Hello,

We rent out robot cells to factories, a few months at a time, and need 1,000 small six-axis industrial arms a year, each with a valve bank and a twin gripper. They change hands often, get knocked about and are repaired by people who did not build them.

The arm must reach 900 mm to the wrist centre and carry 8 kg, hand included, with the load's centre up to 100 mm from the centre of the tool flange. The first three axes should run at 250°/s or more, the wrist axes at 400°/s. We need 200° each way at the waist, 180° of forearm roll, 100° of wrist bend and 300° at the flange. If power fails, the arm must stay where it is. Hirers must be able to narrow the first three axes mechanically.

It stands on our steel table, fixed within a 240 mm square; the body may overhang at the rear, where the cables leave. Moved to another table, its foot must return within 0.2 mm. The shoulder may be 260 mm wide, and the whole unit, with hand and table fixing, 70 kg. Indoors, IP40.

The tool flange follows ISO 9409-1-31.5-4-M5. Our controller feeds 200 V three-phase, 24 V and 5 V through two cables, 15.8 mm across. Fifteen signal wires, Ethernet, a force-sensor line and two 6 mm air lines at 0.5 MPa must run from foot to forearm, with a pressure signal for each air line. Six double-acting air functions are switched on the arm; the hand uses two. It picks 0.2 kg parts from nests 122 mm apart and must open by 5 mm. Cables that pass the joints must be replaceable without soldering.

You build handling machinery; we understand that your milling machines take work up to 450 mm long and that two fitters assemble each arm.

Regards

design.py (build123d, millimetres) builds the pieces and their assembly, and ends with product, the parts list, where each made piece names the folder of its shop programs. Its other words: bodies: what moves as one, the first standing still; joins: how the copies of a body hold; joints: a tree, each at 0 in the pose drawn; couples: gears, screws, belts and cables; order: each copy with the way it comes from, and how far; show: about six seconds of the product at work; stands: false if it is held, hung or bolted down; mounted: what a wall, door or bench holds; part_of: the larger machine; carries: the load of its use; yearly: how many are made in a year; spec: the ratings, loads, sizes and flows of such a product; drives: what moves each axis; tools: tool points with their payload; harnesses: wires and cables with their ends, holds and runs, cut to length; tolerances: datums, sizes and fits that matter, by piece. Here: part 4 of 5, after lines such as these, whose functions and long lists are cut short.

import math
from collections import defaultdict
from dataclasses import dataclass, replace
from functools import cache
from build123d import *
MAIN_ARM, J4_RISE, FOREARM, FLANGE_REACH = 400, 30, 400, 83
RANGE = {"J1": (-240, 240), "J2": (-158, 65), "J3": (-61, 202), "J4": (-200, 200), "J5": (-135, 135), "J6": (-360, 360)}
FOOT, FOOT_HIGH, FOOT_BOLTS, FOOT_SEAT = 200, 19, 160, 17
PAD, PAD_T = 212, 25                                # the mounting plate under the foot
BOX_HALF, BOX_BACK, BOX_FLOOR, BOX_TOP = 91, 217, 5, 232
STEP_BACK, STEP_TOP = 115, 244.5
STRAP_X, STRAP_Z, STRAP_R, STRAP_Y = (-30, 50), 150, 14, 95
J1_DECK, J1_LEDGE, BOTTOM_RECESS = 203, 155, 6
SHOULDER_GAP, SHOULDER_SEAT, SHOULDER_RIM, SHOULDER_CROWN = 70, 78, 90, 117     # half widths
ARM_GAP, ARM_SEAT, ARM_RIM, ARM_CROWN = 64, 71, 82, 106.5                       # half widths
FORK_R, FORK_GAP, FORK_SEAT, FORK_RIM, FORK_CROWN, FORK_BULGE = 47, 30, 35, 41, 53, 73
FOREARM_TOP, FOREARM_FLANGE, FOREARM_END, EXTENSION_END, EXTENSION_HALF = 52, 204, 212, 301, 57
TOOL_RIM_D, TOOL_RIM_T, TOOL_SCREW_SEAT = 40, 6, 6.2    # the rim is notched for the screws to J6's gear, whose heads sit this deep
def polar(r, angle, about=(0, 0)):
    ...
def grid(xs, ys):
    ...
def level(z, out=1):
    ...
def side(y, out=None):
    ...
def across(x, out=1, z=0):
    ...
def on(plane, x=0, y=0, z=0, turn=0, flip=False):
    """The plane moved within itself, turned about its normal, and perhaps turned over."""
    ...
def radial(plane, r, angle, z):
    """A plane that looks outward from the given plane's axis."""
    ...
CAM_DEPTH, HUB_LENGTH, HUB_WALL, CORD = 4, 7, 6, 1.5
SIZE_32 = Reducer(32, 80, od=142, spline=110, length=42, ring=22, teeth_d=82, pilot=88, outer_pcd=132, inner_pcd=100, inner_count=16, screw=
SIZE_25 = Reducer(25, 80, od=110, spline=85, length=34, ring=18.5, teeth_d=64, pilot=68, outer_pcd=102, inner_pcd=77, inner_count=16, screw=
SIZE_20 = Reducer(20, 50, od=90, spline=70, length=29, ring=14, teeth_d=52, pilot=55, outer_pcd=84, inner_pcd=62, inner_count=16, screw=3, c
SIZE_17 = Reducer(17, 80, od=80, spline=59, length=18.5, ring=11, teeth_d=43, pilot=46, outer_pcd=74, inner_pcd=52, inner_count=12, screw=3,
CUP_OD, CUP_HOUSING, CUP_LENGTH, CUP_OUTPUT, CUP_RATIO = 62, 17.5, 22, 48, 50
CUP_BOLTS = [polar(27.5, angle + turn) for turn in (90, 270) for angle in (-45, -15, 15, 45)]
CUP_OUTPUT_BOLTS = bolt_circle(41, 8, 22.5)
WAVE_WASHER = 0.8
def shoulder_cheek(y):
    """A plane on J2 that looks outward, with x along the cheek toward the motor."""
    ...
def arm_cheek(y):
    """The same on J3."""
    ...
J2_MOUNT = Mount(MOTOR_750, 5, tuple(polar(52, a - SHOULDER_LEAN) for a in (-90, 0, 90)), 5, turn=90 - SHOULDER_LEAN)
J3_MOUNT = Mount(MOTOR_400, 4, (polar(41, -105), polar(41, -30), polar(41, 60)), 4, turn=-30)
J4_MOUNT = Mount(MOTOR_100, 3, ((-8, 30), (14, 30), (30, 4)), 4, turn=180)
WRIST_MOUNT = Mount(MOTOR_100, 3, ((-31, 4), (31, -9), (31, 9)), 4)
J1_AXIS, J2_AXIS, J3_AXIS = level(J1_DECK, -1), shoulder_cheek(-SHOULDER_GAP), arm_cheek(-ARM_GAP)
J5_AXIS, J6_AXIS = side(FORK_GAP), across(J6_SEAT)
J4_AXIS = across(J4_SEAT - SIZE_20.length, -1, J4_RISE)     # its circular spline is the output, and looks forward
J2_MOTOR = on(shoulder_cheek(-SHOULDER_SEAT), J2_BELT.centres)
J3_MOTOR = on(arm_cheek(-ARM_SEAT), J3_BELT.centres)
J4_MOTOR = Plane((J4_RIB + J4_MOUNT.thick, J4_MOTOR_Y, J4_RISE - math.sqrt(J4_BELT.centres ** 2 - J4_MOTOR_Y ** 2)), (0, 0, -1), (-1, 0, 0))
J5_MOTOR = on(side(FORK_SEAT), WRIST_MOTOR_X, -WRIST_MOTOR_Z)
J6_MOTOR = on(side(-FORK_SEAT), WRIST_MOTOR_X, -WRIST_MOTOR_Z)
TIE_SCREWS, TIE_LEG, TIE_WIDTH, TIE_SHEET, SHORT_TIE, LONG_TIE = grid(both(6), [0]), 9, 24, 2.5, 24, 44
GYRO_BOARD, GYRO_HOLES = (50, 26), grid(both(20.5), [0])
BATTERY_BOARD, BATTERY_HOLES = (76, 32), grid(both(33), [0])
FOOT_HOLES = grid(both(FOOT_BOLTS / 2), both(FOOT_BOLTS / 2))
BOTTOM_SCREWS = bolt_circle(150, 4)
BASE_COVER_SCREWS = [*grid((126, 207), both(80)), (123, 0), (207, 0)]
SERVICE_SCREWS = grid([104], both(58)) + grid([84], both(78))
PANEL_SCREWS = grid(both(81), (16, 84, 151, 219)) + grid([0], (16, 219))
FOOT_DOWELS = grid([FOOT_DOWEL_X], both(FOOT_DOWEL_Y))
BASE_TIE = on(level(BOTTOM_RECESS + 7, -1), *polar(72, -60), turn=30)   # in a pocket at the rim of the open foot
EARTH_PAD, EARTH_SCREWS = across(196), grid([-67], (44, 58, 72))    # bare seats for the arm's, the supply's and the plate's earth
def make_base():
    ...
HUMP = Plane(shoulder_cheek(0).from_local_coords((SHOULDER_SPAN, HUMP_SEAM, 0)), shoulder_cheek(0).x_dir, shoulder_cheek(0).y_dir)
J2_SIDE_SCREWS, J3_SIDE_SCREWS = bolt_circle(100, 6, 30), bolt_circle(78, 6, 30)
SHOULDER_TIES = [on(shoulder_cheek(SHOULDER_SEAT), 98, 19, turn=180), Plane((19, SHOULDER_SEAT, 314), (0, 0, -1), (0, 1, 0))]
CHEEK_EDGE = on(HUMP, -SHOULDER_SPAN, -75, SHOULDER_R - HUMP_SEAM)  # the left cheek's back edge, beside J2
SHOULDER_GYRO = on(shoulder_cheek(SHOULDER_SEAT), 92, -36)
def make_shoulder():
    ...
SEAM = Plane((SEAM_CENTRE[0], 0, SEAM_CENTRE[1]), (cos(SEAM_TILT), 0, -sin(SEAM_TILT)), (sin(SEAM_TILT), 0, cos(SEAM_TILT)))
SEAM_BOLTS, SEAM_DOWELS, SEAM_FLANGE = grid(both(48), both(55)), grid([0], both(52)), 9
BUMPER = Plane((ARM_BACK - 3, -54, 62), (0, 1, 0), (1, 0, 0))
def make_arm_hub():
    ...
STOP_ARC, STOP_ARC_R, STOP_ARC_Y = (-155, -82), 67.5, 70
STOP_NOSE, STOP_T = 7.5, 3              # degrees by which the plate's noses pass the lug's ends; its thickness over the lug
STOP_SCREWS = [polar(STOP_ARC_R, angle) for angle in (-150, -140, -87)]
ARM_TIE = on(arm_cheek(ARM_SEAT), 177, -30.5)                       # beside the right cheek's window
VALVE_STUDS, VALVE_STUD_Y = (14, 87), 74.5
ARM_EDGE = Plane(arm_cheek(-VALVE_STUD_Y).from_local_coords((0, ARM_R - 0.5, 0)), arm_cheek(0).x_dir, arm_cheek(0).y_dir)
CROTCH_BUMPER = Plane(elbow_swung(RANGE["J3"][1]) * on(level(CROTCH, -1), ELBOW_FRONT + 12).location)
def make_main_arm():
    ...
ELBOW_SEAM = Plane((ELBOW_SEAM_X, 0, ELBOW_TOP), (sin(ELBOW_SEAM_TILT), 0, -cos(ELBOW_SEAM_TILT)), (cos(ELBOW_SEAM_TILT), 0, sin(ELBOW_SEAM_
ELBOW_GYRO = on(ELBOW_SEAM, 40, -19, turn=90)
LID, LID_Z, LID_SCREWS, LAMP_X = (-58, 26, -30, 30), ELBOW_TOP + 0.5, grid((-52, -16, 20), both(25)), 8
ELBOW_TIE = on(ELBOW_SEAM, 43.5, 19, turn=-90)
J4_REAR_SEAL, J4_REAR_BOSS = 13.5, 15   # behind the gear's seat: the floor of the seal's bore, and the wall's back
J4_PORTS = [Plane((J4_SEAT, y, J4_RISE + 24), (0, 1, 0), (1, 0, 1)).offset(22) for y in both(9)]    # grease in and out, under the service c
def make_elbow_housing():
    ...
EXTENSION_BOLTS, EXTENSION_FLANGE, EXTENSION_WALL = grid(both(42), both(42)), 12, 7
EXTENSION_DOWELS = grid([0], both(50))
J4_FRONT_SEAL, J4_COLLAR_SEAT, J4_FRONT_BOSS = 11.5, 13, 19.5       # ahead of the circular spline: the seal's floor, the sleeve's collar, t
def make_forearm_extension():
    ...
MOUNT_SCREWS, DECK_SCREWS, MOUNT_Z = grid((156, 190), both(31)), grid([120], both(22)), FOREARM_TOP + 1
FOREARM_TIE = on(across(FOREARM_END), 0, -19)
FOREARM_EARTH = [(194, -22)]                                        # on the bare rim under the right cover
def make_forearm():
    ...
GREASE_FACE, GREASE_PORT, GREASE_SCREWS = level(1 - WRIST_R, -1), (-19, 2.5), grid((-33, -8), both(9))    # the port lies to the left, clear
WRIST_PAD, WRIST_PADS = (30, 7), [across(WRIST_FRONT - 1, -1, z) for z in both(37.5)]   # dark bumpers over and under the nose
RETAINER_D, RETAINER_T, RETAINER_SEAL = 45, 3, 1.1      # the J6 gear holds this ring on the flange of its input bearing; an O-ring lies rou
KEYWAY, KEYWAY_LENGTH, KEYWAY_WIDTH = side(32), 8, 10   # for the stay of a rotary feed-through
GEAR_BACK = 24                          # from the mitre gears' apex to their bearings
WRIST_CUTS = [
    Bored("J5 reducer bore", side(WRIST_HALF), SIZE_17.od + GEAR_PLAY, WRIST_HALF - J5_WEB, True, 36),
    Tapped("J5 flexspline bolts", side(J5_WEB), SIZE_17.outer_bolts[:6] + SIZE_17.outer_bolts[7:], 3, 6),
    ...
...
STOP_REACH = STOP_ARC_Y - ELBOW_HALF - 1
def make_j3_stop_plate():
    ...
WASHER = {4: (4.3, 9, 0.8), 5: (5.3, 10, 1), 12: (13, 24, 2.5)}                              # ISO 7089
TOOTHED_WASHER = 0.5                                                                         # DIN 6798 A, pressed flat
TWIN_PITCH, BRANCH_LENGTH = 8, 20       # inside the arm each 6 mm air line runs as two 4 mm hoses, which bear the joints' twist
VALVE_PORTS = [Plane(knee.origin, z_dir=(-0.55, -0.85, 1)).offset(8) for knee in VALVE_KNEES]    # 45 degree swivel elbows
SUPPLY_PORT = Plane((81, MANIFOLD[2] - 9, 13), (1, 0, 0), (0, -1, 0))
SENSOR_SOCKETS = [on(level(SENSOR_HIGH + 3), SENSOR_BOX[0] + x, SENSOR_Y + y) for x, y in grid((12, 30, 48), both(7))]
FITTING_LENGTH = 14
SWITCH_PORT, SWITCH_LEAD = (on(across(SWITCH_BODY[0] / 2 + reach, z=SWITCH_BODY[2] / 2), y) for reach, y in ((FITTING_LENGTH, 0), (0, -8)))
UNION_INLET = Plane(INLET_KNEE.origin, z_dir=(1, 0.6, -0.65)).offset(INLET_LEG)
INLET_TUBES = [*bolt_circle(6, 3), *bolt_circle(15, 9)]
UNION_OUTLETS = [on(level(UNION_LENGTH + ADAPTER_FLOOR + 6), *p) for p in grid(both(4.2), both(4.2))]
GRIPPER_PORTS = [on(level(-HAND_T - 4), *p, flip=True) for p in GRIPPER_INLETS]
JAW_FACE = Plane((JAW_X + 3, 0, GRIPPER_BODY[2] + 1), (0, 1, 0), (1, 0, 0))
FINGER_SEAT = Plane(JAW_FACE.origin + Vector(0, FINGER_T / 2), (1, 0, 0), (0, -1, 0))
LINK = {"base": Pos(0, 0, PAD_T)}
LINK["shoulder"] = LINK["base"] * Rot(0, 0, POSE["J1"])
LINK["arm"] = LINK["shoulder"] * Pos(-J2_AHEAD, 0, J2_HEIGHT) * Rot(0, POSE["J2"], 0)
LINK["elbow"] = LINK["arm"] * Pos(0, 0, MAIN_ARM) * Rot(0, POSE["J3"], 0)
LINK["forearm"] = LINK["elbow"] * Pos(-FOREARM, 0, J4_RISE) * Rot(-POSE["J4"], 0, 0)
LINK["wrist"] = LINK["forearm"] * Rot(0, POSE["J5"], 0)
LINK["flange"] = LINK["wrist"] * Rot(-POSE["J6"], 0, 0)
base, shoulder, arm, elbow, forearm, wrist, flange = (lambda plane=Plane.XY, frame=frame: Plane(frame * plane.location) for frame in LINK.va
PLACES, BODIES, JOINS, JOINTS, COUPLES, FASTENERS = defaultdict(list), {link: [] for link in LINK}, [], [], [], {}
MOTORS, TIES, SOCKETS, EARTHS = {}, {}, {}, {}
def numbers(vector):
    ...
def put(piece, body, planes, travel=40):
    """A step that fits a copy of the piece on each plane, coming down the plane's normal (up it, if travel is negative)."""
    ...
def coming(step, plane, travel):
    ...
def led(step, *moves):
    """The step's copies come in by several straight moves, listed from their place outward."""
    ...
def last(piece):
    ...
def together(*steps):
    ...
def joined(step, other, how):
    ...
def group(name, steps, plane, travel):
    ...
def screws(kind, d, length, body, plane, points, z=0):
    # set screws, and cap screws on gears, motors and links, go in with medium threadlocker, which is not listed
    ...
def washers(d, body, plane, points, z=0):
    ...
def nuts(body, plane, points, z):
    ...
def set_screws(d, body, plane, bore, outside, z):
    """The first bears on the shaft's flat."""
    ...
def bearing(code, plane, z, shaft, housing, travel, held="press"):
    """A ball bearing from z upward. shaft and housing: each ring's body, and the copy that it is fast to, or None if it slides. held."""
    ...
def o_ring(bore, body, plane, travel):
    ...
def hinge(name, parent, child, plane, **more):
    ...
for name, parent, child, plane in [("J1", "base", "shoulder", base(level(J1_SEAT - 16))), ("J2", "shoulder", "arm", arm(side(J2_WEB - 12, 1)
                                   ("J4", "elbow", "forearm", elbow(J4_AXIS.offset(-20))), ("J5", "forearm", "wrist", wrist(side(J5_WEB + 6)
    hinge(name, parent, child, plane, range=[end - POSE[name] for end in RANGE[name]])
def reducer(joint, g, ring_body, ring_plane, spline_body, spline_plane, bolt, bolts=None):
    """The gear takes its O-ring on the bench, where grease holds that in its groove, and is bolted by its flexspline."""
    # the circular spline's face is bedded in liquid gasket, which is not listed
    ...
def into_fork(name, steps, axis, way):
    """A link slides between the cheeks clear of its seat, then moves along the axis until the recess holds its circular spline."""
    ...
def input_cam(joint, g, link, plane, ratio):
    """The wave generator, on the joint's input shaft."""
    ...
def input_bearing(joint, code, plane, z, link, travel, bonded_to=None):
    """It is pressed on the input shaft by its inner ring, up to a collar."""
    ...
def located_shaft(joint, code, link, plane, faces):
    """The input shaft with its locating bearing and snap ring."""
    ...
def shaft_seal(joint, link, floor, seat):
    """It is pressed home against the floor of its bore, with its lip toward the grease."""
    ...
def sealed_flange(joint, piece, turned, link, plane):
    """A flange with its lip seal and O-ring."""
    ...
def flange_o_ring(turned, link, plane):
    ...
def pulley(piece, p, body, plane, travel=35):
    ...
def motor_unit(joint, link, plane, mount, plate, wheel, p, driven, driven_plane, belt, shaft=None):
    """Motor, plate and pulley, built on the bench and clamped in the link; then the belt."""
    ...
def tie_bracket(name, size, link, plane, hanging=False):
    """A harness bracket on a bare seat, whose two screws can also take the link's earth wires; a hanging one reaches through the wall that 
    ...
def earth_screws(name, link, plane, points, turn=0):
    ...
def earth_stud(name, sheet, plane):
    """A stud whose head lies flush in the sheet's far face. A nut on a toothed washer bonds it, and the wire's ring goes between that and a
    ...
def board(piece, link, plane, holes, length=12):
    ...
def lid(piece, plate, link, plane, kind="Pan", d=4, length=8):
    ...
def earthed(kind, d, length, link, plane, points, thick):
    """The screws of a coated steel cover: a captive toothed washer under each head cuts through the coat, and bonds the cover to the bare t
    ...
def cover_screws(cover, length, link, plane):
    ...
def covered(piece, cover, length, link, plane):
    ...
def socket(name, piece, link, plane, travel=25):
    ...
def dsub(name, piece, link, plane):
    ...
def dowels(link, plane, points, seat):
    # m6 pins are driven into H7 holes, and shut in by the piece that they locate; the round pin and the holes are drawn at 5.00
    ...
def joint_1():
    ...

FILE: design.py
def forked_joint(joint, g, link, child, piece, frame, axis, plate_axis, parts, codes, sizes):
    """J2 and J3: the link with its gear slides between the cheeks, between a sealed flange on the left and a hollow side plate on the right."""
    (shaft, bearing_flange, side_plate, wheel), (near, far, support), (outer_bolt, inner_bolt, side_screws) = parts, codes, sizes
    housing, gap = (child, f"{piece}-1"), (axis.origin - plate_axis.origin).length / 2
    head = [put(piece, child, frame()), put(f"Wave washer {far}", child, axis.offset(shaft.start - WAVE_WASHER), 60),
            *reducer(joint, g, child, frame(side(-gap)), link, axis, outer_bolt),
            bearing(support, plate_axis, side_plate.start, (link, None), housing, 20)]
    cartridge = [*located_shaft(joint, near, link, axis, FLANGE_BEARING), *sealed_flange(joint, f"{joint} bearing flange", bearing_flange, link, axis),
                 *lid("Bearing clamp", BEARING_CLAMP, link, on(axis, z=FLANGE_BEARING[0], flip=True), "Button", 3),
                 *input_cam(joint, g, link, axis, g.ratio), input_bearing(joint, far, axis, shaft.start, child, -20)]
    return [*into_fork(child, head, axis, arm().z_dir * 190), put(f"{joint} side plate", link, plate_axis), screws("Cap", g.screw, 2 * g.screw + 2, link, plate_axis, side_screws, side_plate.end),
            *group(f"{joint} input", cartridge, axis, 80),
            screws("Cap", g.screw, inner_bolt, link, axis, g.inner_bolts, bearing_flange.outside[1][1]), *pulley(f"{joint} pulley", wheel, f"{joint} input", axis)]


def joint_2():
    axis, seam = shoulder(J2_AXIS), arm(SEAM)
    return [*forked_joint("J2", SIZE_32, "shoulder", "arm", "Arm hub", arm, axis, shoulder(shoulder_cheek(SHOULDER_GAP)), (J2_SHAFT, J2_FLANGE, J2_SIDE_PLATE, J2_PULLEY),
                          ("6903", "6902", "6816"), (30, 20, J2_SIDE_SCREWS)),
            *motor_unit("J2", "shoulder", shoulder(J2_MOTOR), J2_MOUNT, "J2 motor plate", "Large motor pulley", LARGE_MOTOR_PULLEY, "J2 pulley", axis, "J2 belt"),
            joined(put("Stop pad", "arm", arm(BUMPER), 10), "Arm hub-1", "glue"), dowels("arm", seam, SEAM_DOWELS, "Arm hub-1"), coming(put("Main arm", "arm", arm()), seam, 30),
            *(led(screws("Cap", 8, 20, "arm", seam, SEAM_BOLTS[k::2], SEAM_FLANGE), seam.z_dir * 21, seam.y_dir * 40 * hand) for k, hand in enumerate((-1, 1)))]


def joint_3():
    axis, lug = arm(J3_AXIS), arm(arm_cheek(-STOP_ARC_Y))
    return [joined(put("Stop pad", "arm", arm(CROTCH_BUMPER), 10), "Main arm-1", "glue"),
            *forked_joint("J3", SIZE_25, "arm", "elbow", "Elbow housing", elbow, axis, arm(arm_cheek(ARM_GAP)), (J3_SHAFT, J3_FLANGE, J3_SIDE_PLATE, J3_PULLEY),
                          ("6902", "6901", "6812"), (25, 18, J3_SIDE_SCREWS)),
            *motor_unit("J3", "arm", arm(J3_MOTOR), J3_MOUNT, "J3 motor plate", "J3 motor pulley", J3_MOTOR_PULLEY, "J3 pulley", axis, "J3 belt"),
            put("J3 stop plate", "arm", lug.offset(-STOP_REACH)), screws("Cap", 4, 8, "arm", lug, STOP_SCREWS, STOP_T)]


def joint_4():
    axis, output = elbow(on(J4_AXIS, turn=45)), forearm(across(EXTENSION_END, -1))
    back = on(axis, z=-SIZE_20.length, flip=True)
    spindle = [put("J4 input shaft", "J4 input", back), *input_cam("J4", SIZE_20, "elbow", axis, SIZE_20.ratio + 1),
               input_bearing("J4", "6806", back, J4_SHAFT.outside[0][1], "forearm", -20), input_bearing("J4", "6806", back, 1, "elbow", 40)]
    steps = [shaft_seal("J4", "elbow", back.offset(J4_REAR_SEAL), "Elbow housing"), put("Wave washer 6806", "elbow", back.offset(8), -45),
             *reducer("J4", SIZE_20, "elbow", elbow(J4_AXIS), "forearm", output, 20), *group("J4 input", spindle, axis, 80),
             *pulley("J4 pulley", J4_PULLEY, "J4 input", back)]
    steps[-3] = led(steps[-3], back.z_dir * 20.2, elbow().y_dir * 10, elbow().z_dir * -27, back.z_dir * 140)
    COUPLES[-1]["between"][1] = "J4 circular spline-1"
    extension = [put("Forearm extension", "forearm", forearm()), joined(put("J4 cable sleeve", "forearm", back), "Forearm extension-1", "press"),
                 shaft_seal("J4", "forearm", output.offset(J4_FRONT_SEAL), "Forearm extension")]
    return [*steps, *group("extension", extension, axis, 80), screws("Cap", 3, 14, "forearm", output, SIZE_20.inner_bolts, EXTENSION_WALL), put("Grease plug", "elbow", [elbow(port) for port in J4_PORTS], 8),
            *motor_unit("J4", "elbow", elbow(J4_MOTOR), J4_MOUNT, "J4 motor plate", "Small motor pulley", SMALL_MOTOR_PULLEY, "J4 pulley", axis, "J4 belt")]


def mitre_gear(body, plane, travel):
    return [put("Gear shim", body, plane.offset(-GEAR_BACK), travel), put("Mitre gear", body, plane, travel), *set_screws(3, body, plane, GEAR_BORE, GEAR_HUB, GEAR_SCREW_Z)]


def wrist_unit():
    nose, face, j5 = wrist(J6_AXIS), flange(TOOL_FACE), forearm(J5_AXIS)
    hinge("J6 input", "wrist", "J6 input", nose.offset(15))
    COUPLES.append({"follows": "J6 input", "drive": "J6", "ratio": CUP_RATIO, "between": ["J6 wave generator-1", "J6 flexspline-1"], "unit": True})
    spindle = [put("J6 input shaft", "J6 input", nose), input_bearing("J6", "688", nose, J6_BEARINGS[1], "wrist", 25), input_bearing("J6", "F688", nose, J6_BEARINGS[0], "wrist", -25),
               put("J6 bearing retainer", "wrist", nose, -20), put("J6 wave generator", "J6 input", nose, -20), *set_screws(3, "J6 input", nose, 8, 8 + 2 * HUB_WALL, CUP_HUB_Z)]
    return [put("Wrist body", "wrist", wrist()), put("Wave washer 688", "wrist", nose.offset(J6_BEARINGS[1] + 5), -55), *group("J6 input", spindle, nose, -70),
            *mitre_gear("J6 input", wrist(across(0)), 18), o_ring(RETAINER_D, "wrist", nose.offset(RETAINER_SEAL / 2), -30),
            together(put("J6 circular spline", "wrist", nose, -30), put("J6 flexspline", "flange", flange(J6_AXIS))), screws("Cap", 3, 25, "wrist", on(nose, flip=True), CUP_BOLTS, CUP_HOUSING),
            *group("tool flange", [put("Tool flange", "flange", face), dowels("flange", face, TOOL_DOWEL_AT, "Tool flange-1")], face, 40),
            screws("Cap", 3, 8, "flange", face, CUP_OUTPUT_BOLTS, -TOOL_SCREW_SEAT),
            o_ring(12, "wrist", on(wrist(GREASE_FACE), *GREASE_PORT, -SQUEEZED / 2), 10), *lid("Grease cover", GREASE_COVER, "wrist", wrist(GREASE_FACE), "Cap", 3, 6),
            joined(put("Wrist pad", "wrist", [wrist(plane) for plane in WRIST_PADS], 4), "Wrist body-1", "glue"),
            bearing("6806", wrist(side(-FORK_GAP)), J6_CARRIER.start, ("forearm", None), ("wrist", "Wrist body-1"), 15),
            *reducer("J5", SIZE_17, "wrist", wrist(J5_AXIS), "forearm", j5, 16, WRIST_CUTS[1].points)]


def joints_5_and_6():
    j5, cross, seam = forearm(J5_AXIS), wrist(on(side(-FORK_GAP), turn=90)), forearm(across(FOREARM_END))
    left, carrier, shaft = forearm(side(-FORK_GAP)), ("forearm", "Cross shaft carrier-1"), ("J6 cross shaft", "J6 cross shaft-1")
    fork = [put("Forearm", "forearm", forearm()), dowels("forearm", seam, EXTENSION_DOWELS, "Forearm-1"), *tie_bracket("forearm", "Short", "forearm", forearm(FOREARM_TIE))]
    steps = [*group("forearm", fork, seam, -40), *(led(screws("Cap", 5, 20, "forearm", seam, [p], EXTENSION_FLANGE), seam.z_dir * 22, on(seam, *p).origin - seam.origin) for p in EXTENSION_BOLTS),
             *into_fork("wrist", wrist_unit(), j5, wrist().x_dir * -110)]
    j5_unit = [put("J5 input shaft", "J5 input", j5), input_bearing("J5", "688", j5, 5.5, "forearm", 20, "J5 bearing flange-1"), put("J5 bearing flange", "forearm", j5, -35),
               put("Wave washer 688", "forearm", j5.offset(3.5), -25), input_bearing("J5", "688", j5, J5_FLANGE.start, "forearm", -25),
               flange_o_ring(J5_FLANGE, "forearm", j5), *input_cam("J5", SIZE_17, "forearm", j5, -SIZE_17.ratio)]
    # the cross shaft runs in the forearm's carrier, on J5's axis, so the controller turns the J6 motor along with J5 to hold the flange still
    hinge("J6 cross shaft", "wrist", "J6 cross shaft", cross)
    COUPLES.append({"follows": "J6 cross shaft", "drive": "J6 input", "ratio": 1, "between": ["Mitre gear-2", "Mitre gear-1"]})
    cross_unit = [put("J6 cross shaft", "J6 cross shaft", cross), bearing("688", cross, CROSS_BEARING, shaft, carrier, -25, "glue"), put("Cross shaft carrier", "forearm", left),
                  put("Wave washer 688", "forearm", left.offset(5.5 - WAVE_WASHER), 20), bearing("688", cross, 5.5, shaft, ("forearm", None), 20),
                  flange_o_ring(J6_CARRIER, "forearm", left), *mitre_gear("J6 cross shaft", on(cross, z=-FORK_GAP, flip=True), 20)]
    return [*steps, *group("J5 input", j5_unit, j5, 40), screws("Cap", 3, 12, "forearm", j5, SIZE_17.inner_bolts, 7.5),
            *group("J6 cross shaft", cross_unit, cross, 45), screws("Cap", 3, 8, "forearm", left, SIZE_17.inner_bolts[::2], 7.5),
            *pulley("Wrist pulley", WRIST_PULLEY, "J5 input", j5),
            *motor_unit("J5", "forearm", forearm(J5_MOTOR), WRIST_MOUNT, "Wrist motor plate", "Small motor pulley", SMALL_MOTOR_PULLEY, "Wrist pulley", j5, "Wrist belt"),
            *pulley("Wrist pulley", WRIST_PULLEY, "J6 cross shaft", cross),
            *motor_unit("J6", "forearm", forearm(J6_MOTOR), WRIST_MOUNT, "Wrist motor plate", "Small motor pulley", SMALL_MOTOR_PULLEY, "Wrist pulley", cross, "Wrist belt", shaft="J6 cross shaft")]


def electrics():
    inside, bottom, top, mount = base(PANEL_INSIDE), base(level(BOTTOM_RECESS - PANEL_T)), elbow(level(LID_Z)), forearm(level(MOUNT_Z))
    outside = inside.offset(PANEL_T)
    sub_plate = [put("Connector sub-plate", "base", outside), *earth_stud("sub-plate", "Connector sub-plate-1", on(outside, *SUB_PLATE_STUD, PANEL_T, flip=True))]
    panel = [put("Connector plate", "base", inside), joined(put("Clinch nut M4", "base", [on(inside, *p, flip=True) for p in SUB_PLATE_SCREWS], 8), "Connector plate-1", "press"),
             *earth_stud("strap", "Connector plate-1", on(outside, *STRAP_STUD, turn=90, flip=True)),
             *group("sub-plate", sub_plate, outside, 30), earthed("Pan", 4, 8, "base", outside, SUB_PLATE_SCREWS, PANEL_T)]
    for name, at in zip(("power", "signal"), GLANDS):
        panel += [socket(name, "Cable gland", "base", on(outside, *at, PANEL_T)), put("Gland nut", "base", on(outside, *at, flip=True), 15)]
    for k, at in enumerate(AIR_PORTS, 1):
        panel += [socket(f"air in {k}", "Bulkhead fitting", "base", on(outside, *at)), put("Bulkhead nut", "base", on(inside, *at, flip=True), 20),
                  joined(socket(f"air branch {k}", "Plug-in branch", "base", on(outside, *at, -16, flip=True), 20), f"Bulkhead fitting-{k}", "snap")]
    # the user's inlet has pins and the brake release has sockets, so neither takes the other's plug
    release = on(outside, *PANEL_DSUBS[1])
    panel += [*dsub("user in", "D-sub inlet", "base", on(outside, *PANEL_DSUBS[0])), *dsub("release", "D-sub socket", "base", release),
              put("Shorting plug", "base", release, 15), put("Jackscrew", "base", [on(release, *p) for p in DSUB_SCREWS], 45),
              *(joined(socket(f"{name} in", piece, "base", on(outside, *at)), "Connector plate-1", "snap") for (name, piece), at in zip(DATA_SOCKETS, PANEL_SOCKETS)),
              *board("Battery board", "base", base(BATTERY_BOARD_SEAT), BATTERY_HOLES, 10),
              socket("battery", "Battery unit", "base", base(BATTERY_SEAT)), screws("Pan", 3, 4, "base", base(BATTERY_SEAT), BATTERY_SCREWS, 1.5)]
    stud = on(inside, *EARTH_STUD, flip=True)
    panel += [screws("Button", 4, 10, "base", outside, [EARTH_STUD]), put("Toothed washer M4", "base", stud, 10), nuts("base", stud, [(0, 0)], TOOTHED_WASHER)]
    EARTHS["plate"] = [(last("Button screw M4x10"), on(stud, z=TOOTHED_WASHER, turn=90))]
    lamp = [put("Elbow service cover", "elbow", top), socket("lamp", "Lamp", "elbow", on(top, LAMP_X, 0, ELBOW_LID.thick)), put("Lamp nut", "elbow", on(top, LAMP_X, flip=True), 20)]
    ports = [put("Connector mount", "forearm", forearm()), *dsub("user out", "D-sub socket", "forearm", forearm(MOUNT_SLOPE))]
    for k, at in enumerate(MOUNT_PORTS, 1):
        ports += [socket(f"air out {k}", "Branch elbow", "forearm", on(on(mount, *at, flip=True), turn=math.copysign(20, at[1])), 8), socket(f"air tap {k}", "Elbow fitting", "forearm", on(mount, *at, MOUNT_RIDGE, -28 * k), 8)]
    return [*tie_bracket("cheek", "Short", "shoulder", shoulder(SHOULDER_TIES[0])), *tie_bracket("shoulder", "Short", "shoulder", shoulder(SHOULDER_TIES[1]), hanging=True),
            *tie_bracket("arm", "Short", "arm", arm(ARM_TIE), hanging=True), *tie_bracket("elbow", "Short", "elbow", elbow(ELBOW_TIE)),
            *board("Gyro board", "shoulder", shoulder(SHOULDER_GYRO), GYRO_HOLES), *board("Gyro board", "elbow", elbow(ELBOW_GYRO), GYRO_HOLES),
            *tie_bracket("base", "Long", "base", base(BASE_TIE), hanging=True),
            *earth_screws("forearm", "forearm", forearm(side(FORK_RIM)), FOREARM_EARTH, 90), *earth_screws("frame", "base", base(EARTH_PAD), EARTH_SCREWS),
            *group("connector plate", panel, inside, 45), screws("Pan", 4, 10, "base", outside, PANEL_SCREWS),
            put("Bottom cover", "base", bottom, -20), screws("Button", 4, 8, "base", on(bottom, flip=True), BOTTOM_SCREWS),
            *group("lamp cover", lamp, top, 25), earthed("Pan", 3, 8, "elbow", top, LID_SCREWS, ELBOW_LID.thick),
            *group("connector mount", ports, mount, 25), screws("Cap", 3, 8, "forearm", mount, MOUNT_SCREWS, MOUNT_T)]


DATA_SOCKETS = [("LAN", "Ethernet socket"), ("force", "Force sensor socket")]


def covers():
    box, step = base(level(BOX_TOP)), base(level(STEP_TOP))
    steps = [put("Base cover", "base", box), earthed("Pan", 4, 10, "base", box, BASE_COVER_SCREWS, BASE_COVER.thick), led(put("Base service cover", "base", step), (0, 0, 1), (140, 0, 0)),
             earthed("Button", 4, 8, "base", step, SERVICE_SCREWS, SERVICE_COVER.thick), *lid("Strap", STRAP_PLATE, "base", base(side(-STRAP_Y)), "Button", 8, 16),
             screws("Button", 4, 8, "shoulder", shoulder(CHEEK_EDGE), [(0, 0)], -0.5),
             *covered("Shoulder centre cover", CENTRE_COVER, 10, "shoulder", shoulder(HUMP)), *covered("Elbow cover", ELBOW_COVER, 10, "elbow", elbow(ELBOW_SEAM))]
    for hand, piece, (name, jack) in zip((-1, 1), ("Left arm cover", "Right arm cover"), DATA_SOCKETS):
        rim = forearm(side(hand * FORK_RIM))
        shell = [put("Forearm cover", "forearm", rim), joined(socket(f"{name} out", jack, "forearm", Plane(rim.location * FORK_SOCKET.location), 15), last("Forearm cover"), "snap")]
        steps += [*covered("Shoulder side cover", SHOULDER_COVER, 20, "shoulder", shoulder(shoulder_cheek(hand * SHOULDER_RIM))),
                  *covered(piece, ARM_COVERS[hand], 20, "arm", arm(arm_cheek(hand * ARM_RIM))), *group(f"{name} cover", shell, rim, 40), cover_screws(FOREARM_COVER, 12, "forearm", rim)]
    return steps


def installed(robot):
    """The finished arm is set on the two dowels of its plate and bolted down."""
    pins = joined(together(*(put(pin, "base", on(base(), *p, -12), 15) for pin, p in zip(("Foot dowel", "Foot diamond pin"), FOOT_DOWELS))), "Mounting plate-1", "press")
    seat, steps = base(level(FOOT_SEAT)), [{"put": put("Mounting plate", "base", Plane.XY)["put"]}, pins, *group("robot", robot, base(), 50)]
    for k, hand in enumerate((-1, 1)):
        steps += [led(washers(12, "base", seat, FOOT_HOLES[k::2]), (0, 0, 5), (0, hand * 60, 0)),
                  led(screws("Cap", 12, 40, "base", seat, FOOT_HOLES[k::2], WASHER[12][2]), (0, 0, 41), (0, hand * 60, 0))]
    return steps


MANIFOLD_SEAT = arm(VALVE_FACE.offset(VALVE_PLATE.thick))
GRIPPER_SEATS = [flange(on(HAND_BOTTOM, *at, HAND_T)) for at in GRIPPERS]
SENSOR_SEAT = forearm(level(MOUNT_Z))
BOX_SEAT, SWITCH_PLACES = SENSOR_SEAT.offset(DECK_THICK), [Plane(SENSOR_SEAT.location * seat.location) for seat in SWITCH_SEATS]


def valve_bank():
    edge, seat, studs = arm(ARM_EDGE), MANIFOLD_SEAT, grid(VALVE_STUDS, [0])
    silencers = [Plane(seat.from_local_coords((MANIFOLD[0] - a, 30, z)), seat.x_dir, -seat.y_dir) for a, z in ((11, 8), (5, 18))]
    box = [put("Sensor deck", "forearm", SENSOR_SEAT), put("Sensor box", "forearm", BOX_SEAT), screws("Button", 4, 10, "forearm", on(SENSOR_SEAT, flip=True), SENSOR_THREADS)]
    for k, place in enumerate(SWITCH_PLACES, 1):
        switch = [put("Pressure switch", "forearm", place), put("Straight fitting", "forearm", Plane(place.location * SWITCH_PORT.offset(-FITTING_LENGTH).location), 8)]
        box += [*group(f"pressure switch {k}", switch, place, 30), screws("Button", 3, 8, "forearm", on(place, flip=True), SWITCH_SCREWS, DECK_THICK)]
    return [put("Valve spacer", "arm", [on(edge, *p) for p in studs], 10), coming(put("Valve bracket", "arm", arm(on(VALVE_FACE, turn=180, flip=True))), edge, 80),
            screws("Cap", 5, 20, "arm", edge, studs, VALVE_SPACER + VALVE_BRACKET.thick), put("Valve plate", "arm", arm(VALVE_FACE)),
            together(put("Valve manifold", "arm", seat), put("Solenoid valve", "arm", [on(seat, a, 0, 25) for a in VALVES]), put("Valve terminal", "arm", seat), put("Silencer", "arm", silencers)),
            screws("Cap", 4, 30, "arm", seat, MANIFOLD_SCREWS, 23),
            *group("sensor box", box, SENSOR_SEAT, 30), screws("Cap", 4, 12, "forearm", SENSOR_SEAT, DECK_SCREWS, SENSOR_DECK.thick)]

def hand_tool():
    face, top, bottom = flange(HAND_FACE), flange(HAND_TOP), flange(HAND_BOTTOM)
    union = together(put("Feed-through rotor", "flange", flange(TOOL_FACE)), *(put(f"Feed-through {part}", "wrist", wrist(TOOL_FACE)) for part in ("housing", "inlet")))
    plate = [put("Gripper plate", "flange", bottom)]
    for k, seat in enumerate(GRIPPER_SEATS, 1):
        jaws = {f"grip {k}": seat, f"grip {k} opposite": on(seat, turn=180)}
        plate += [together(put("Gripper", "flange", seat), *(put(piece, *jaw) for piece, jaw in zip(("Piston jaw", "Rack jaw"), jaws.items()))),
                  screws("Cap", 4, 12, "flange", on(seat, flip=True), GRIPPER_SCREWS, HAND_T)]
        for name, plane in jaws.items():
            JOINTS.append({"name": name, "type": "slide", "on": "flange", "moves": name, "at": numbers(on(plane, JAW_X, 0, GRIPPER_BODY[2] - 5).origin), "axis": numbers(-plane.x_dir), "range": [0, JAW_STROKE]})
            jaw = Plane(plane.location * JAW_FACE.location)
            plate += [coming(put("Finger", name, Plane(plane.location * FINGER_SEAT.location)), jaw, 20), screws("Button", 3, 8, name, jaw, FINGER_SCREWS, FINGER_ROOT)]
        COUPLES.append({"follows": f"grip {k} opposite", "drive": f"grip {k}", "ratio": 1, "between": [f"Rack jaw-{k}", f"Piston jaw-{k}"], "unit": True})
    return [union, *lid("Torque stay", TORQUE_STAY, "wrist", wrist(KEYWAY), "Button", 3, 8),
            put("Tool adapter", "flange", face), screws("Cap", 5, 60, "flange", face, TOOL_HOLES, ADAPTER_FLOOR),
            *lid("Hose guide plate", GUIDE_PLATE, "flange", top, "Cap", 5, 14), *group("grippers", plate, bottom, 30), screws("Cap", 5, 14, "flange", bottom, HAND_SCREWS, HAND_T)]


ORDER = [*installed([*joint_1(), *joint_2(), *joint_3(), *joint_4(), *joints_5_and_6(), *electrics(), *covers()]), *valve_bank(), *hand_tool()]


# ================================================================ wiring
# Rails, all but the last from the controller, whose stop circuit cuts the first two:
#   200 V three-phase from six servo drivers, 6.3 A (J1) down to 1.1 A (J4 to J6), three times that at peak: power cable, four cores a motor
#   24 V from six brake outputs, 0.4 A each, and from the motors-on output for the lamp: power cable. Each brake line crosses the release socket,
#     where the shorting plug links pins 1-2 to 11-12; a release unit in its place feeds the even pins, with 13 to 15 as returns
#   5 V, 0.8 A, for six encoders and two gyro boards: five pairs of 0.34 mm2 in the signal cable (0.05 V lost in its 3 m) to the battery board, then
#     a screened cable each (0.12 V more at the wrist's motors), with the twisted RS-485 pair that goes back to the controller
#   3.6 V from the lithium cell for the encoders' turn counters: through the battery board
# Earth: the supply's PE has a screw of its own in the base; from there one wire goes to the connector plate, and one from link to link up to the forearm.
#   A wire between two studs bonds the glands' sub-plate to the connector plate; toothed washers bond the coated covers.
# Screens: the glands bond those of the controller's cables to the sub-plate; the drain wires (FG) carry them on through the board to each encoder and gyro.
# Every end of the arm's harness is a plug, ring or push-in fitting, and those beyond J4 pass its sleeve, so it can be drawn back to change a belt.
AXES = list(RANGE)
PHASE = {1000: ("AWG18", 6.3), 750: ("AWG20", 4.4), 400: ("AWG22", 2.8), 100: ("AWG26", 1.1)}
GYRO_NETS = ["+5V", "0V", "GYRO_A", "GYRO_B", "FG"]
SENSOR_NETS = {**{f"{joint} encoder": ["+5V", "0V", f"{joint}_SD+", f"{joint}_SD-", "FG", "VBAT"] for joint in AXES}, "gyro 1": GYRO_NETS, "gyro 2": GYRO_NETS}
SUPPLY_PAIRS = 5
OUTLETS = {"lower outlet": ["J1 encoder", "J2 encoder", "gyro 1"], "upper outlet": ["gyro 2", "J3 encoder", "J4 encoder", "J5 encoder", "J6 encoder"]}
DATA_PAIRS = list(dict.fromkeys(tuple(SENSOR_NETS[way][2:4]) for ways in OUTLETS.values() for way in ways))
BOARD_INLET = [*(net for k, pair in enumerate(DATA_PAIRS) for net in ("+5V", "0V") * (k < SUPPLY_PAIRS) + pair), "FG"]
EARTH_WIRE, BRAKE_WIRE, RETURN_WIRE = "AWG18 PTFE flex green-yellow", "AWG26 PTFE flex yellow", "AWG26 PTFE flex blue"
SCREENED, CORE_COLOURS = "0.08 screened twisted-pair torsion robot cable", ("red", "black", "blue", "white", "grey", "brown")
BONDS = [(("frame", 0), ("cheek", 0)), (("cheek", 1), ("arm", 1)), (("arm", 0), ("elbow", 0)), (("elbow", 1), ("forearm", 0))]


def at(link, *points):
    return [numbers(link().from_local_coords(p)) for p in points]


def end(copy, plane, by, **more):
    return {"on": copy, "by": by, "at": numbers(plane.origin), "out": numbers(plane.z_dir), "row": numbers(plane.x_dir), **more}


def behind(name, depth, by, aside=0, **more):
    copy, plane = SOCKETS[name]
    return end(copy, on(plane, 0, aside, -depth, flip=True), by, **more)


def loose(link, point, along, **more):
    return {"at": at(link, point)[0], "along": numbers(link(Plane(point, z_dir=along)).z_dir), **more}


def tied(name, link, off, along=None):
    """A cable tie on a bracket's bar, with the bundle so far off the leg."""
    copy, plane = TIES[name]        # a strip of silicone sheet pads the bundle under the tie, and is not listed
    way = link(Plane((0, 0, 0), z_dir=along)).z_dir if along else plane.x_dir
    return {"tie": copy, "at": numbers(on(plane, y=TIE_LEG - off).origin), "along": numbers(way)}


def earth_ring(name, k, **more):
    copy, seat = EARTHS[name][k]
    return end(copy, Plane(seat.origin, seat.z_dir, seat.x_dir), "ring M4", **more)


def power_wires():
    """(net, inline plug and pin, load and pin, size and colour, amps)"""
    motors, brakes = [], []
    for joint in AXES:
        size, amps = PHASE[MOTORS[joint][0].watts]
        for pin, (net, colour) in enumerate((("U", "red"), ("V", "white"), ("W", "black"), ("PE", "green-yellow")), 1):
            motors.append([f"{joint}_{net}", f"{joint} power.{pin}", f"{size} PTFE flex 600 V {colour}", amps * (pin < 4)])
        brakes.append([f"{joint}_COIL", f"{joint} power.5", BRAKE_WIRE, 0.4])
    brakes += [[f"RETURN{k // 2 + 1}", f"{joint} power.6", RETURN_WIRE, 0.4] for k, joint in enumerate(AXES)]
    brakes += [["LAMP+", "lamp.1", "AWG28 PTFE flex orange", 0.02], ["LAMP-", "lamp.2", "AWG28 PTFE flex grey", 0.02]]
    return [[net, f"{plug}.{k}", *rest] for plug, wires in (("motors", motors), ("brakes", brakes)) for k, (net, *rest) in enumerate(wires, 1)]


def user_wires(start, finish):
    """The user's fifteen lines, pin to pin: loose wires, twisted in pairs."""
    return [[f"USER{k}", f"{start}.{k}", f"{finish}.{k}", f"AWG28 PTFE flex {'violet' if k % 2 else 'white'}", 0.5] for k in range(1, 16)]


def screened(outlet, way, to):
    """A cable from an outlet of the battery board, where each way has six pins of its own; the grey core is the screen's drain."""
    return {"kind": f"{len(SENSOR_NETS[to])}x{SCREENED}", "from": outlet, "to": to,
            "cores": [[net, str(6 * way + k + 1), str(k + 1), CORE_COLOURS[k], 0.11 if k < 2 else 0.01] for k, net in enumerate(SENSOR_NETS[to])]}


# plug, link, place, the way to the arm's harness, the way along the pins
INLINE = {"motors": ("Mini-Fit 2x12", "base", (168, -52, 108), (-1, 0, 0), (0, 0, 1)), "brakes": ("Micro-Fit 2x7", "base", (168, -76, 106), (-1, 0, 0), (0, 0, 1)),
          "base user": ("DF11 2x8", "base", (150, -66, 186), (-1, 0, 0), (0, 0, 1)), "forearm user": ("DF13 2x10", "forearm", (196, 0, -26), (0, -1, 0), (0, 0, 1)),
          "J3 power": ("Micro-Fit 2x3", "arm", (-19, 84, 252), (0, 0, 1), (1, 0, 0)), "J3 encoder": ("JST SM 6", "arm", (56, 86, 305), (-0.14, 0, 1), (1, 0, 0))}


def inline_plug(name, other, **more):
    by, link, point, out, row = INLINE[name]
    plane = on(Plane(LINK[link] * Plane(point, row, out).location), flip=other == "Arm")
    return {"by": by, "body": link, "at": numbers(plane.origin), "out": numbers(plane.z_dir), "row": numbers(plane.x_dir), "mates": f"{other}.{name}", **more}


# The free lengths between the ties: one open turn in the column, the two halves of the main arm, and a loop under the elbow cover. They twist the bundle by
# 429, 297, 353 and 465 degrees a metre each way; the screened cables bear 466, and the 4 mm air hoses 500.
# Through J4 the bundle is 14.9 across, and fills 46 % of its sleeve.
FREE = {"J1": 560, "J2": 375, "J3": 372, "J4": 430}


def arm_harness():
    rings = {(name, k): f"{name} earth {k + 1}" for bond in BONDS for name, k in bond}
    wires = [*power_wires(), *user_wires("base user", "forearm user"), *(["PE", f"{rings[a]}.1", f"{rings[b]}.1", EARTH_WIRE, 0] for a, b in BONDS)]
    mates = ("Power", "Power", "User inlet", "User outlet", "J3 power lead", "J3 encoder lead")
    ends = {**{name: inline_plug(name, other) for name, other in zip(INLINE, mates)}, **{name: earth_ring(*screw) for screw, name in rings.items()},
            **{name: {"board": "Battery board-1", "ref": ref} for name, ref in zip(OUTLETS, ("J2", "J4"))}, **{f"gyro {k}": {"board": f"Gyro board-{k}", "ref": "J1"} for k in (1, 2)},
            "lamp": behind("lamp", 14, "JST PH 2"), **{f"{name} {way}": behind(f"{name} {way}", SOCKET_DEPTH, by, -3) for name, by in (("LAN", "JST GH 8"), ("force", "JST GH 6")) for way in ("in", "out")}}
    for joint, (m, face, stator, _, encoder) in MOTORS.items():
        if not m.leads:
            ends[f"{joint} power"] = port(stator, face, on(m.power_socket, turn=90), "Mini-Fit 2x3" if m.watts > 400 else "Micro-Fit 2x3", keyed="labelled with the joint")
            ends[f"{joint} encoder"] = port(encoder, face, on(m.encoder_socket, turn=90), "JST PH 6", keyed="labelled with the joint")
    for k in (1, 2):
        ends |= {f"air in {k}": port(*SOCKETS[f"air branch {k}"], level(BRANCH_LENGTH), pitch=TWIN_PITCH),
                 f"air out {k}": port(*SOCKETS[f"air out {k}"], Plane((16, 0, 5.2), (0, 1, 0), (1, 0, 0)), pitch=TWIN_PITCH)}
    holds = {"panel": loose(base, (120, -58, 68), (-1, 0.4, -0.8)), "board": loose(base, (120, 62, 52), (1, 0.6, 0)), "base": tied("base", base, -14),
             "shoulder": tied("shoulder", shoulder, -14.5, (0, 1, 1)), "cheek": tied("cheek", shoulder, -12.5), "arm": tied("arm", arm, -12, (-0.2, 1.2, 1)),
             "elbow": tied("elbow", elbow, -13.5, (-0.24, -1, 0.1)), "forearm": tied("forearm", forearm, -10, (-1, 0, 0))}
    j1_coil = at(base, *((*polar(r, 110 + 50 * k), z) for k, (r, z) in enumerate(((58, 46), (68, 40), (68, 36), (68, 38), (66, 52), (57, 79), (33, 111)))))
    j4_loop = at(elbow, (72, 4, 29), (70, -24, 32), (72, -46, 4), (70, -32, -30), (70, 2, -32), (68, 20, 0), (42, 12, 27), (5, 2, 32), *((x, 0, J4_RISE) for x in (-40, -115)))
    runs = [["panel", 160, *at(base, (96, -32, 50), (66, 12, 50)), "base", FREE["J1"], *j1_coil, *at(base, (0, 0, 160), (0, 4, 262), (0, 28, 293)), "shoulder",
             104, *at(shoulder, (-14, 92, 352)), "cheek", FREE["J2"], *at(shoulder, (-84, 97, 438)), *at(arm, (-6, 62, -6), (0, 18, 20), (14, -2, 95), (28, 14, 170)), "arm",
             FREE["J3"], *at(arm, (20, 88, 272), (-16, 91, 330), (-24, 88, 385)), *at(elbow, (0, 62, 6), (32, 43, -8), (68, 48, -2), (75, 32, 22)), "elbow", FREE["J4"], *j4_loop, "forearm"],
            *(["forearm", 110, *at(forearm, (200, 8 * hand, 14), (178, 8 * hand, 43)), f"air out {k}"] for k, hand in ((1, -1), (2, 1))),
            *(["panel", length, name] for name, length in (("motors", 60), ("brakes", 65), ("base user", 140), ("LAN in", 220), ("force in", 230), ("air in 1", 78), ("frame earth 1", 95))),
            ["base", 112, *at(base, (60, 30, 50), (95, 42, 50)), "board"], *(["board", length, name] for name, length in (("J1 power", 47), ("lower outlet", 95), ("upper outlet", 110), ("air in 2", 72))),
            ["shoulder", 140, *at(shoulder, (30, 58, 335), (52, 20, 335)), "J2 power"], ["shoulder", 160, *at(shoulder, (-4, 71, 332), (5, 66, 362), (34, 57, 380), (58, 43, 366), (46, 32, 351)), "J2 encoder"],
            ["lower outlet", 115, *at(base, (180, 72, 74), (156, 72, 46)), "J1 encoder"], ["cheek", 78, "gyro 1"],
            ["arm", 120, *at(arm, (20, 78, 262), (0, 82, 285)), "J3 power"], ["arm", 190, *at(arm, (22, 77, 275), (12, 77, 325), (32, 80, 348)), "J3 encoder"],
            ["elbow", 105, *at(elbow, (66, 0, 22), (35, -8, 16)), "J4 power"], ["elbow", 48, "J4 encoder"],
            ["elbow", 125, *at(elbow, (62, -6, 28), (25, -8, 45)), "lamp"], ["elbow", 82, *at(elbow, (78, -6, 26), (82, -28, 40)), "gyro 2"],
            *(["forearm", length, name] for name, length in (("J5 power", 65), ("J5 encoder", 89), ("J6 power", 65), ("J6 encoder", 92), ("forearm user", 65))),
            *([name, length, rings[name, k]] for name, lengths in (("cheek", (55, 85)), ("arm", (52, 32)), ("elbow", (86, 80)), ("forearm", (80,))) for k, length in enumerate(lengths)),
            ["forearm", 152, *at(forearm, (188, -30, 10), (170, -61, 12)), "LAN out"], ["forearm", 150, *at(forearm, (188, 30, 6), (168, 61, -6)), "force out"]]
    cables = [*(screened(outlet, way, to) for outlet, ways in OUTLETS.items() for way, to in enumerate(ways)),
              *({"kind": "PU hose 4x2.5", "d": 4, "from": f"air in {k}", "to": f"air out {k}", "cores": [[f"USER AIR{k}{way}", way, way, "blue", 0]]} for k in (1, 2) for way in "12"),
              {"kind": "slim Cat6 torsion robot cable", "d": 3.8, "from": "LAN in", "to": "LAN out"}, {"kind": f"6x{SCREENED}", "from": "force in", "to": "force out", "amps": 0.2}]
    return {"name": "Arm", "after": EARTHS["frame"][-1][0], "ends": ends, "holds": holds, "runs": runs, "wires": wires, "cables": cables}


def motor_leads():
    """The J3 motor lies deep in the main arm, so its flying leads come out of the right cheek's window and are plugged in the open, under the cover."""
    (m, face, stator, _, encoder), step = MOTORS["J3"], EARTHS["frame"][-1][0]
    wires = [[net, f"motor.{load[-1]}", load, *rest] for net, _, load, *rest in power_wires() if load.startswith("J3")]
    leads = [("J3 power", stator, m.power_lead, [130, *at(arm, (4, 55, 213), (-12, 80, 220))], {"wires": wires}),
             ("J3 encoder", encoder, m.encoder_lead, [85], {"cables": [screened("motor", 0, "J3 encoder")]})]
    return [{"name": f"{plug} lead", "after": step, "ends": {"motor": port(copy, face, outlet, "lead"), plug: inline_plug(plug, "Arm")}, "runs": [["motor", *run, plug]], **lines}
            for plug, copy, outlet, run, lines in leads]


def controller_cable(name, kind, length, ends, runs, wires, links=()):
    """It comes up from the table, is gripped by its gland and loses its jacket inside; it is wired to the plate on the bench. wires: (net, to, size and colour, amps)."""
    gland, plane = SOCKETS[name.lower()]
    far = plane.origin + plane.z_dir * (95 + 0.5 * plane.origin.Z)
    heavier = {"AWG16": " 1.5 mm2", "AWG18": " 1 mm2", "AWG20": " 0.75 mm2", "AWG22": " 0.34 mm2"}
    cores = [[net, str(k), str(k), size.split()[-1] + heavier.get(size[:5], ""), amps] for k, (net, _, size, amps) in enumerate(wires, 1)]
    return {"name": name, "after": last("Lock nut M4"),
            "ends": {"controller": {"by": "open", "at": numbers((far.X, far.Y, 10)), "out": [0.02 * plane.origin.Z - 2.95, 0, 1]},
                     "strip": {"by": "strip", "at": numbers(plane.offset(-12).origin), "along": numbers(plane.z_dir)}, **ends},
            "holds": {"gland": {"by": gland, "at": numbers(plane.offset(20).origin), "along": numbers(plane.z_dir)}},
            "runs": [["controller", length, "gland", 32, "strip"], *runs], "wires": [*([net, f"strip.{k}", *rest] for k, (net, *rest) in enumerate(wires, 1)), *links],
            "cables": [{"kind": f"{len(wires)}x0.25 {kind}", "d": 15.8, "from": "controller", "to": "strip", "cores": cores}]}


def panel_harnesses():
    closing, (battery, seat), cups = {"after": "@connector plate"}, SOCKETS["battery"], lambda name: behind(name, 5, "solder", pitch=1.4)
    power = [*([net, plug, size, amps] for net, plug, load, size, amps in power_wires() if plug.startswith("motors") or load.startswith("lamp")),
             *([f"{joint}_BRAKE", f"release.{2 * k + 1}", BRAKE_WIRE, 0.4] for k, joint in enumerate(AXES)),
             *([f"RETURN{k + 1}", f"release.{13 + k}", RETURN_WIRE, 0.8] for k in range(3)), ["PE", "earth.1", "AWG16 PTFE green-yellow", 0]]
    brakes = [wire for k, joint in enumerate(AXES) for wire in ([f"{joint}_COIL", f"release.{2 * k + 2}", f"brakes.{k + 1}", BRAKE_WIRE, 0.4],
                                                                [f"RETURN{k // 2 + 1}", f"release.{13 + k // 2}", f"brakes.{k + 7}", RETURN_WIRE, 0.4])]
    sizes = {"+5V": ("AWG22 PTFE red", 0.8 / SUPPLY_PAIRS), "0V": ("AWG22 PTFE black", 0.8 / SUPPLY_PAIRS), "FG": ("AWG24 PTFE grey", 0)}
    signals = [[net, f"inlet.{k}", *sizes.get(net, ("AWG24 PTFE white", 0.01))] for k, net in enumerate(BOARD_INLET, 1)]
    plugs = {name: inline_plug(name, "Arm", fitted_in_place=True, **closing) for name in ("motors", "brakes")}
    return [controller_cable("Power", "screened cable", 210, {**plugs, "release": cups("release"), "earth": earth_ring("frame", 1, **closing)},
                             [["strip", 33, "motors"], ["strip", 50, "brakes"], ["strip", 55, "release"], ["strip", 85, "earth"]], power, brakes),
            controller_cable("Signal", "screened twisted-pair cable", 158, {"inlet": {"board": "Battery board-1", "ref": "J1", "fitted_in_place": True}},
                             [{"via": ["strip", 170, "inlet"], "cover": "twisted"}], signals),
            {"name": "Plate earth", "after": last("Lock nut M4"), "ends": {"plate": earth_ring("plate", 0), "frame": earth_ring("frame", 2, **closing)},
             "runs": [["plate", 110, "frame"]], "wires": [["PE", "plate.1", "frame.1", EARTH_WIRE, 0]]},
            {"name": "Gland earth", "after": last("Lock nut M4"), "ends": {name: earth_ring(name, 0) for name in ("sub-plate", "strap")},
             "runs": [["sub-plate", 50, "strap"]], "wires": [["PE", "sub-plate.1", "strap.1", EARTH_WIRE, 0]]},
            *({"name": name, "after": SOCKETS[jack][0], "ends": {jack: cups(jack), plug: inline_plug(plug, "Arm", after=step)}, "runs": [{"via": [jack, length, plug], "cover": "twisted"}], "wires": user_wires(jack, plug)}
              for name, jack, length, plug, step in (("User inlet", "user in", 65, "base user", "@connector plate"), ("User outlet", "user out", 105, "forearm user", "@connector mount"))),
            {"name": "Battery", "after": battery, "ends": {"cell": end(battery, radial(seat, 26.5, 0, 6), "lead"), "backup": {"board": "Battery board-1", "ref": "J3"}},
             "runs": [["cell", 95, "backup"]], "wires": [["CELL", "cell.1", "backup.1", "AWG26 red", 0.01], ["0V", "cell.2", "backup.2", "AWG26 black", 0.01]]}]


def port(copy, seat, plane, by="fitting", **more):
    return end(copy, Plane(seat.location * plane.location), by, **more)


def line(name, start, finish, run, kinds, **more):
    """Ready-made cables or hoses (kind, diameter) between two ends."""
    return {"name": name, "ends": {"start": start, "finish": finish}, "runs": [["start", *run, "finish"]],
            "cables": [{"kind": kind, "d": d, "from": "start", "to": "finish"} for kind, d in kinds], **more}


def valves(plane=Plane.XY):
    return Plane(MANIFOLD_SEAT.location * plane.location)


def leaving(link, body, point, out):
    return {"by": "open", "body": body, "at": at(link, point)[0], "out": loose(link, point, out)["along"]}


def terminal(y, z, way):
    return port("Valve terminal-1", MANIFOLD_SEAT, Plane((MANIFOLD[1] + 17, y, z), (1, 0, 0), (0, way, 0)), "lead")


# From the valves to the feed-through, which spares the hoses J6. This length reaches round the forearm at both ends of J4, with J3 and J5 anywhere,
# and takes 245 degrees of twist each way, of the 330 that it bears.
HOSE_SPAN = 660


def tool_hoses():
    """Twelve hoses fan out of the valves and run as one tied bundle to the wrist; four go on from the feed-through to the grippers."""
    tube, outlets = {"kind": "blue PU hose 4x2.5", "d": 4}, [port("Feed-through rotor-1", flange(TOOL_FACE), plane) for plane in UNION_OUTLETS]
    near, far = ([port(f"Gripper-{k}", seat, plane) for plane in GRIPPER_PORTS[::-1]] for k, seat in enumerate(GRIPPER_SEATS, 1))
    pins = lambda seat, planes: {str(k): numbers(seat.from_local_coords(plane.origin)) for k, plane in enumerate(planes, 1)}
    bundle = {"name": "Valve hoses",
              "ends": {"valves": port("Valve manifold-1", MANIFOLD_SEAT, VALVE_PORTS[5], pins=pins(MANIFOLD_SEAT, VALVE_PORTS)),
                       "wrist": port("Feed-through inlet-1", wrist(TOOL_FACE), UNION_INLET, pins=pins(wrist(TOOL_FACE), [on(UNION_INLET, *p) for p in INLET_TUBES]))},
              "runs": [{"via": ["valves", HOSE_SPAN, *at(forearm, (278, -190, 0), (150, -220, 0), (20, -180, 40)), "wrist"], "cover": "ties"}],
              "cables": [{**tube, "from": "valves", "to": "wrist", "cores": [[f"AIR{k}", str(k), str(k), "blue", 0]]} for k in range(1, len(VALVE_PORTS) + 1)]}
    arch = {"name": "Far gripper hoses", "ends": {"out 1": outlets[1], "out 2": outlets[3], "in 1": far[0], "in 2": far[1]},
            "holds": {"guide": loose(flange, HAND_TOP.from_local_coords((GUIDE_TIE + 1, 0, -4.5)), (-1, 0, 0), tie="Hose guide plate-1")},
            "runs": [run for k in (1, 2) for run in ([f"out {k}", 48, "guide"], ["guide", 165, f"in {k}"])],
            "cables": [{**tube, "from": f"out {k}", "to": f"in {k}"} for k in (1, 2)]}
    return [bundle, arch, *(line(f"Near gripper hose {k + 1}", outlets[2 * k], near[k], [72], [tube.values()]) for k in (0, 1))]


def switch_lines():
    """Each of the arm's air lines loops round the back of the sensor box to its pressure switch, whose lead is plugged into the box."""
    tubes = [[172, *at(forearm, (186, -42, 65), (196, -66, 64), (170, -82, 65))], [250, *at(forearm, (172, -28, 73), (200, -60, 70), (178, -90, 54), (130, -82, 45))]]
    leads, lines = [[75, *at(forearm, (130, -92, 76))], [150, *at(forearm, (115, -70, 47), (150, -92, 56), (160, -96, 80))]], []
    for k, (place, tube, lead) in enumerate(zip(SWITCH_PLACES, tubes, leads), 1):
        elbow_fitting, seat = SOCKETS[f"air tap {k}"]
        plug = port("Sensor box-1", BOX_SEAT, SENSOR_SOCKETS[2 * k], "M8 3", exit=numbers(-BOX_SEAT.y_dir), keyed="labelled with the air line")
        lines += [line(f"Switch tube {k}", end(elbow_fitting, radial(seat, 16, 0, 5.2), "fitting"), port(f"Straight fitting-{k}", place, SWITCH_PORT), tube, [("blue PU hose 6x4", 6)]),
                  line(f"Switch lead {k}", port(f"Pressure switch-{k}", place, SWITCH_LEAD, "lead"), plug, lead, [("black sensor cable, 3 cores", 3)])]
    return lines


def cell_lines():
    """Air and signals for the valves from the cell's roof, a coil of spare sensor leads, and the sensor box's way through the arm's user wires."""
    supply = {"name": "Valve supply",
              "ends": {"port": port("Valve manifold-1", MANIFOLD_SEAT, SUPPLY_PORT), "air": leaving(valves, "arm", (-92, 64, 25), (1, 0.5, -0.3)),
                       "terminal": terminal(MANIFOLD[3], 24, 1), "signals": leaving(valves, "arm", (-98, 74, 6), (1, 0.4, 0))},
              "holds": {name: loose(valves, (*point, 6.6), (-1, 0, 0), tie="Valve plate-1") for name, point in zip(("lower", "upper"), SUPPLY_TIES)},
              "runs": [["port", 270, *at(valves, (108, -22, 15), (158, 20, 18), (140, 80, 10)), "lower", 69, "upper", 90, "air"], ["terminal", 85, "lower"], ["upper", 90, "signals"]],
              "cables": [{"kind": "blue PU hose 8x5", "d": 8, "from": "air", "to": "port"}, {"kind": "grey valve cable, 15 cores", "d": 6, "from": "signals", "to": "terminal", "amps": 0.2}]}
    turns = lambda *bends: at(valves, *((*polar(r, angle, centre), z) for centre, r, z, first, last in bends for angle in range(first, last - 1, -20)))
    coil = ["start", 0, *turns(((83, -76), 38, 6, -10, -90), ((-42, -80), 36, -4, -90, -270)), "tie", 0, *turns(((52, -85), 24, -12, 70, -90), ((-36, -83), 25, -16, -90, -270)), "finish"]
    return [supply,
            line("Spare sensor leads", terminal(MANIFOLD[2], 6, -1), leaving(valves, "arm", (30, -72, -16), (-1, 0.2, 0)), [], [(f"{colour} sensor cable", 4.5) for colour in ("black", "grey", "black")],
                 holds={"tie": loose(valves, (COIL_TIE[0], COIL_TIE[1] - 8.5, -1.5), (1, -0.22, 0), tie="Valve plate-1")}, runs=[{"via": coil, "dressed": True}]),
            line("Sensor cable", port("Sensor box-1", BOX_SEAT, on(across(SENSOR_BOX[1], z=SENSOR_HIGH - 4), SENSOR_Y), "lead"), port(*SOCKETS["user out"], level(7), "D-sub 15"), [150], [("black sensor cable, 8 cores", 5)]),
            line("User cable", port(*SOCKETS["user in"], level(7), "D-sub 15"), leaving(base, "base", (335, -72, 8 - PAD_T), (0.4, 0, 1)), [260, *at(base, (350, -65, 100))], [("grey control cable, 15 cores", 8)])]


HARNESSES = [arm_harness(), *motor_leads(), *panel_harnesses(), *tool_hoses(), *switch_lines(), *cell_lines()]


def copies(piece, shape):
    return [place * shape for place in PLACES[piece]]


if __name__ == "__main__":
    assembly = Compound(children=[
        *copies("Base", make_base()),  # Base
        *copies("Shoulder", make_shoulder()),  # Shoulder
        *copies("Arm hub", make_arm_hub()),  # Arm hub
        *copies("Main arm", make_main_arm()),  # Main arm
        *copies("Elbow housing", make_elbow_housing()),  # Elbow housing
        *copies("Forearm extension", make_forearm_extension()),  # Forearm extension
        *copies("Forearm", make_forearm()),  # Forearm
        *copies("Wrist body", make_wrist_body()),  # Wrist body
        *copies("Shoulder side cover", make_shoulder_side_cover()),  # Shoulder side cover
        *copies("Shoulder centre cover", make_shoulder_centre_cover()),  # Shoulder centre cover
        *copies("Left arm cover", make_left_arm_cover()),  # Left arm cover
        *copies("Right arm cover", make_right_arm_cover()),  # Right arm cover
        *copies("Elbow cover", make_elbow_cover()),  # Elbow cover
        *copies("Forearm cover", make_forearm_cover()),  # Forearm cover
        *copies("J1 seal flange", make_j1_seal_flange()),  # J1 seal flange
        *copies("J1 bearing cup", make_j1_bearing_cup()),  # J1 bearing cup
        *copies("Bearing clamp", make_bearing_clamp()),  # Bearing clamp
        *copies("J2 bearing flange", make_j2_bearing_flange()),  # J2 bearing flange
        *copies("J3 bearing flange", make_j3_bearing_flange()),  # J3 bearing flange
        *copies("J5 bearing flange", make_j5_bearing_flange()),  # J5 bearing flange
        *copies("Cross shaft carrier", make_cross_shaft_carrier()),  # Cross shaft carrier
        *copies("J2 side plate", make_j2_side_plate()),  # J2 side plate
        *copies("J3 side plate", make_j3_side_plate()),  # J3 side plate
        *copies("J1 cable sleeve", make_j1_cable_sleeve()),  # J1 cable sleeve
        *copies("J4 cable sleeve", make_j4_cable_sleeve()),  # J4 cable sleeve
        *copies("Tool flange", make_tool_flange()),  # Tool flange
        *copies("J1 input shaft", make_j1_input_shaft()),  # J1 input shaft
        *copies("J2 input shaft", make_j2_input_shaft()),  # J2 input shaft
        *copies("J3 input shaft", make_j3_input_shaft()),  # J3 input shaft
        *copies("J4 input shaft", make_j4_input_shaft()),  # J4 input shaft
        *copies("J5 input shaft", make_j5_input_shaft()),  # J5 input shaft
        *copies("J6 input shaft", make_j6_input_shaft()),  # J6 input shaft
        *copies("J6 cross shaft", make_j6_cross_shaft()),  # J6 cross shaft
        *copies("Large guide ring", make_large_guide_ring()),  # Large guide ring
        *copies("Small guide ring", make_small_guide_ring()),  # Small guide ring
        *copies("Large motor pulley", make_large_motor_pulley()),  # Large motor pulley
        *copies("J3 motor pulley", make_j3_motor_pulley()),  # J3 motor pulley
        *copies("Small motor pulley", make_small_motor_pulley()),  # Small motor pulley
        *copies("J1 pulley", make_j1_pulley()),  # J1 pulley
        *copies("J2 pulley", make_j2_pulley()),  # J2 pulley
        *copies("J3 pulley", make_j3_pulley()),  # J3 pulley
        *copies("J4 pulley", make_j4_pulley()),  # J4 pulley
        *copies("Wrist pulley", make_wrist_pulley()),  # Wrist pulley
        *copies("Mounting plate", make_mounting_plate()),  # Mounting plate
        *copies("Connector plate", make_connector_plate()),  # Connector plate
        *copies("Connector sub-plate", make_connector_sub_plate()),  # Connector sub-plate
        *copies("Base cover", make_base_cover()),  # Base cover
        *copies("Base service cover", make_base_service_cover()),  # Base service cover
        *copies("Bottom cover", make_bottom_cover()),  # Bottom cover
        *copies("Strap", make_strap()),  # Strap
        *copies("J3 stop plate", make_j3_stop_plate()),  # J3 stop plate
        *copies("Elbow service cover", make_elbow_service_cover()),  # Elbow service cover
        *copies("Grease cover", make_grease_cover()),  # Grease cover
        *copies("J1 motor plate", make_j1_motor_plate()),  # J1 motor plate
        *copies("J2 motor plate", make_j2_motor_plate()),  # J2 motor plate
        *copies("J3 motor plate", make_j3_motor_plate()),  # J3 motor plate
        *copies("J4 motor plate", make_j4_motor_plate()),  # J4 motor plate
        *copies("Wrist motor plate", make_wrist_motor_plate()),  # Wrist motor plate
        *copies("Short harness bracket", make_short_harness_bracket()),  # Short harness bracket
        *copies("Long harness bracket", make_long_harness_bracket()),  # Long harness bracket
        *copies("J6 bearing retainer", make_j6_bearing_retainer()),  # J6 bearing retainer
        *copies("Valve bracket", make_valve_bracket()),  # Valve bracket
        *copies("Valve plate", make_valve_plate()),  # Valve plate
        *copies("Sensor deck", make_sensor_deck()),  # Sensor deck
        *copies("Torque stay", make_torque_stay()),  # Torque stay
        *copies("Hose guide plate", make_hose_guide_plate()),  # Hose guide plate
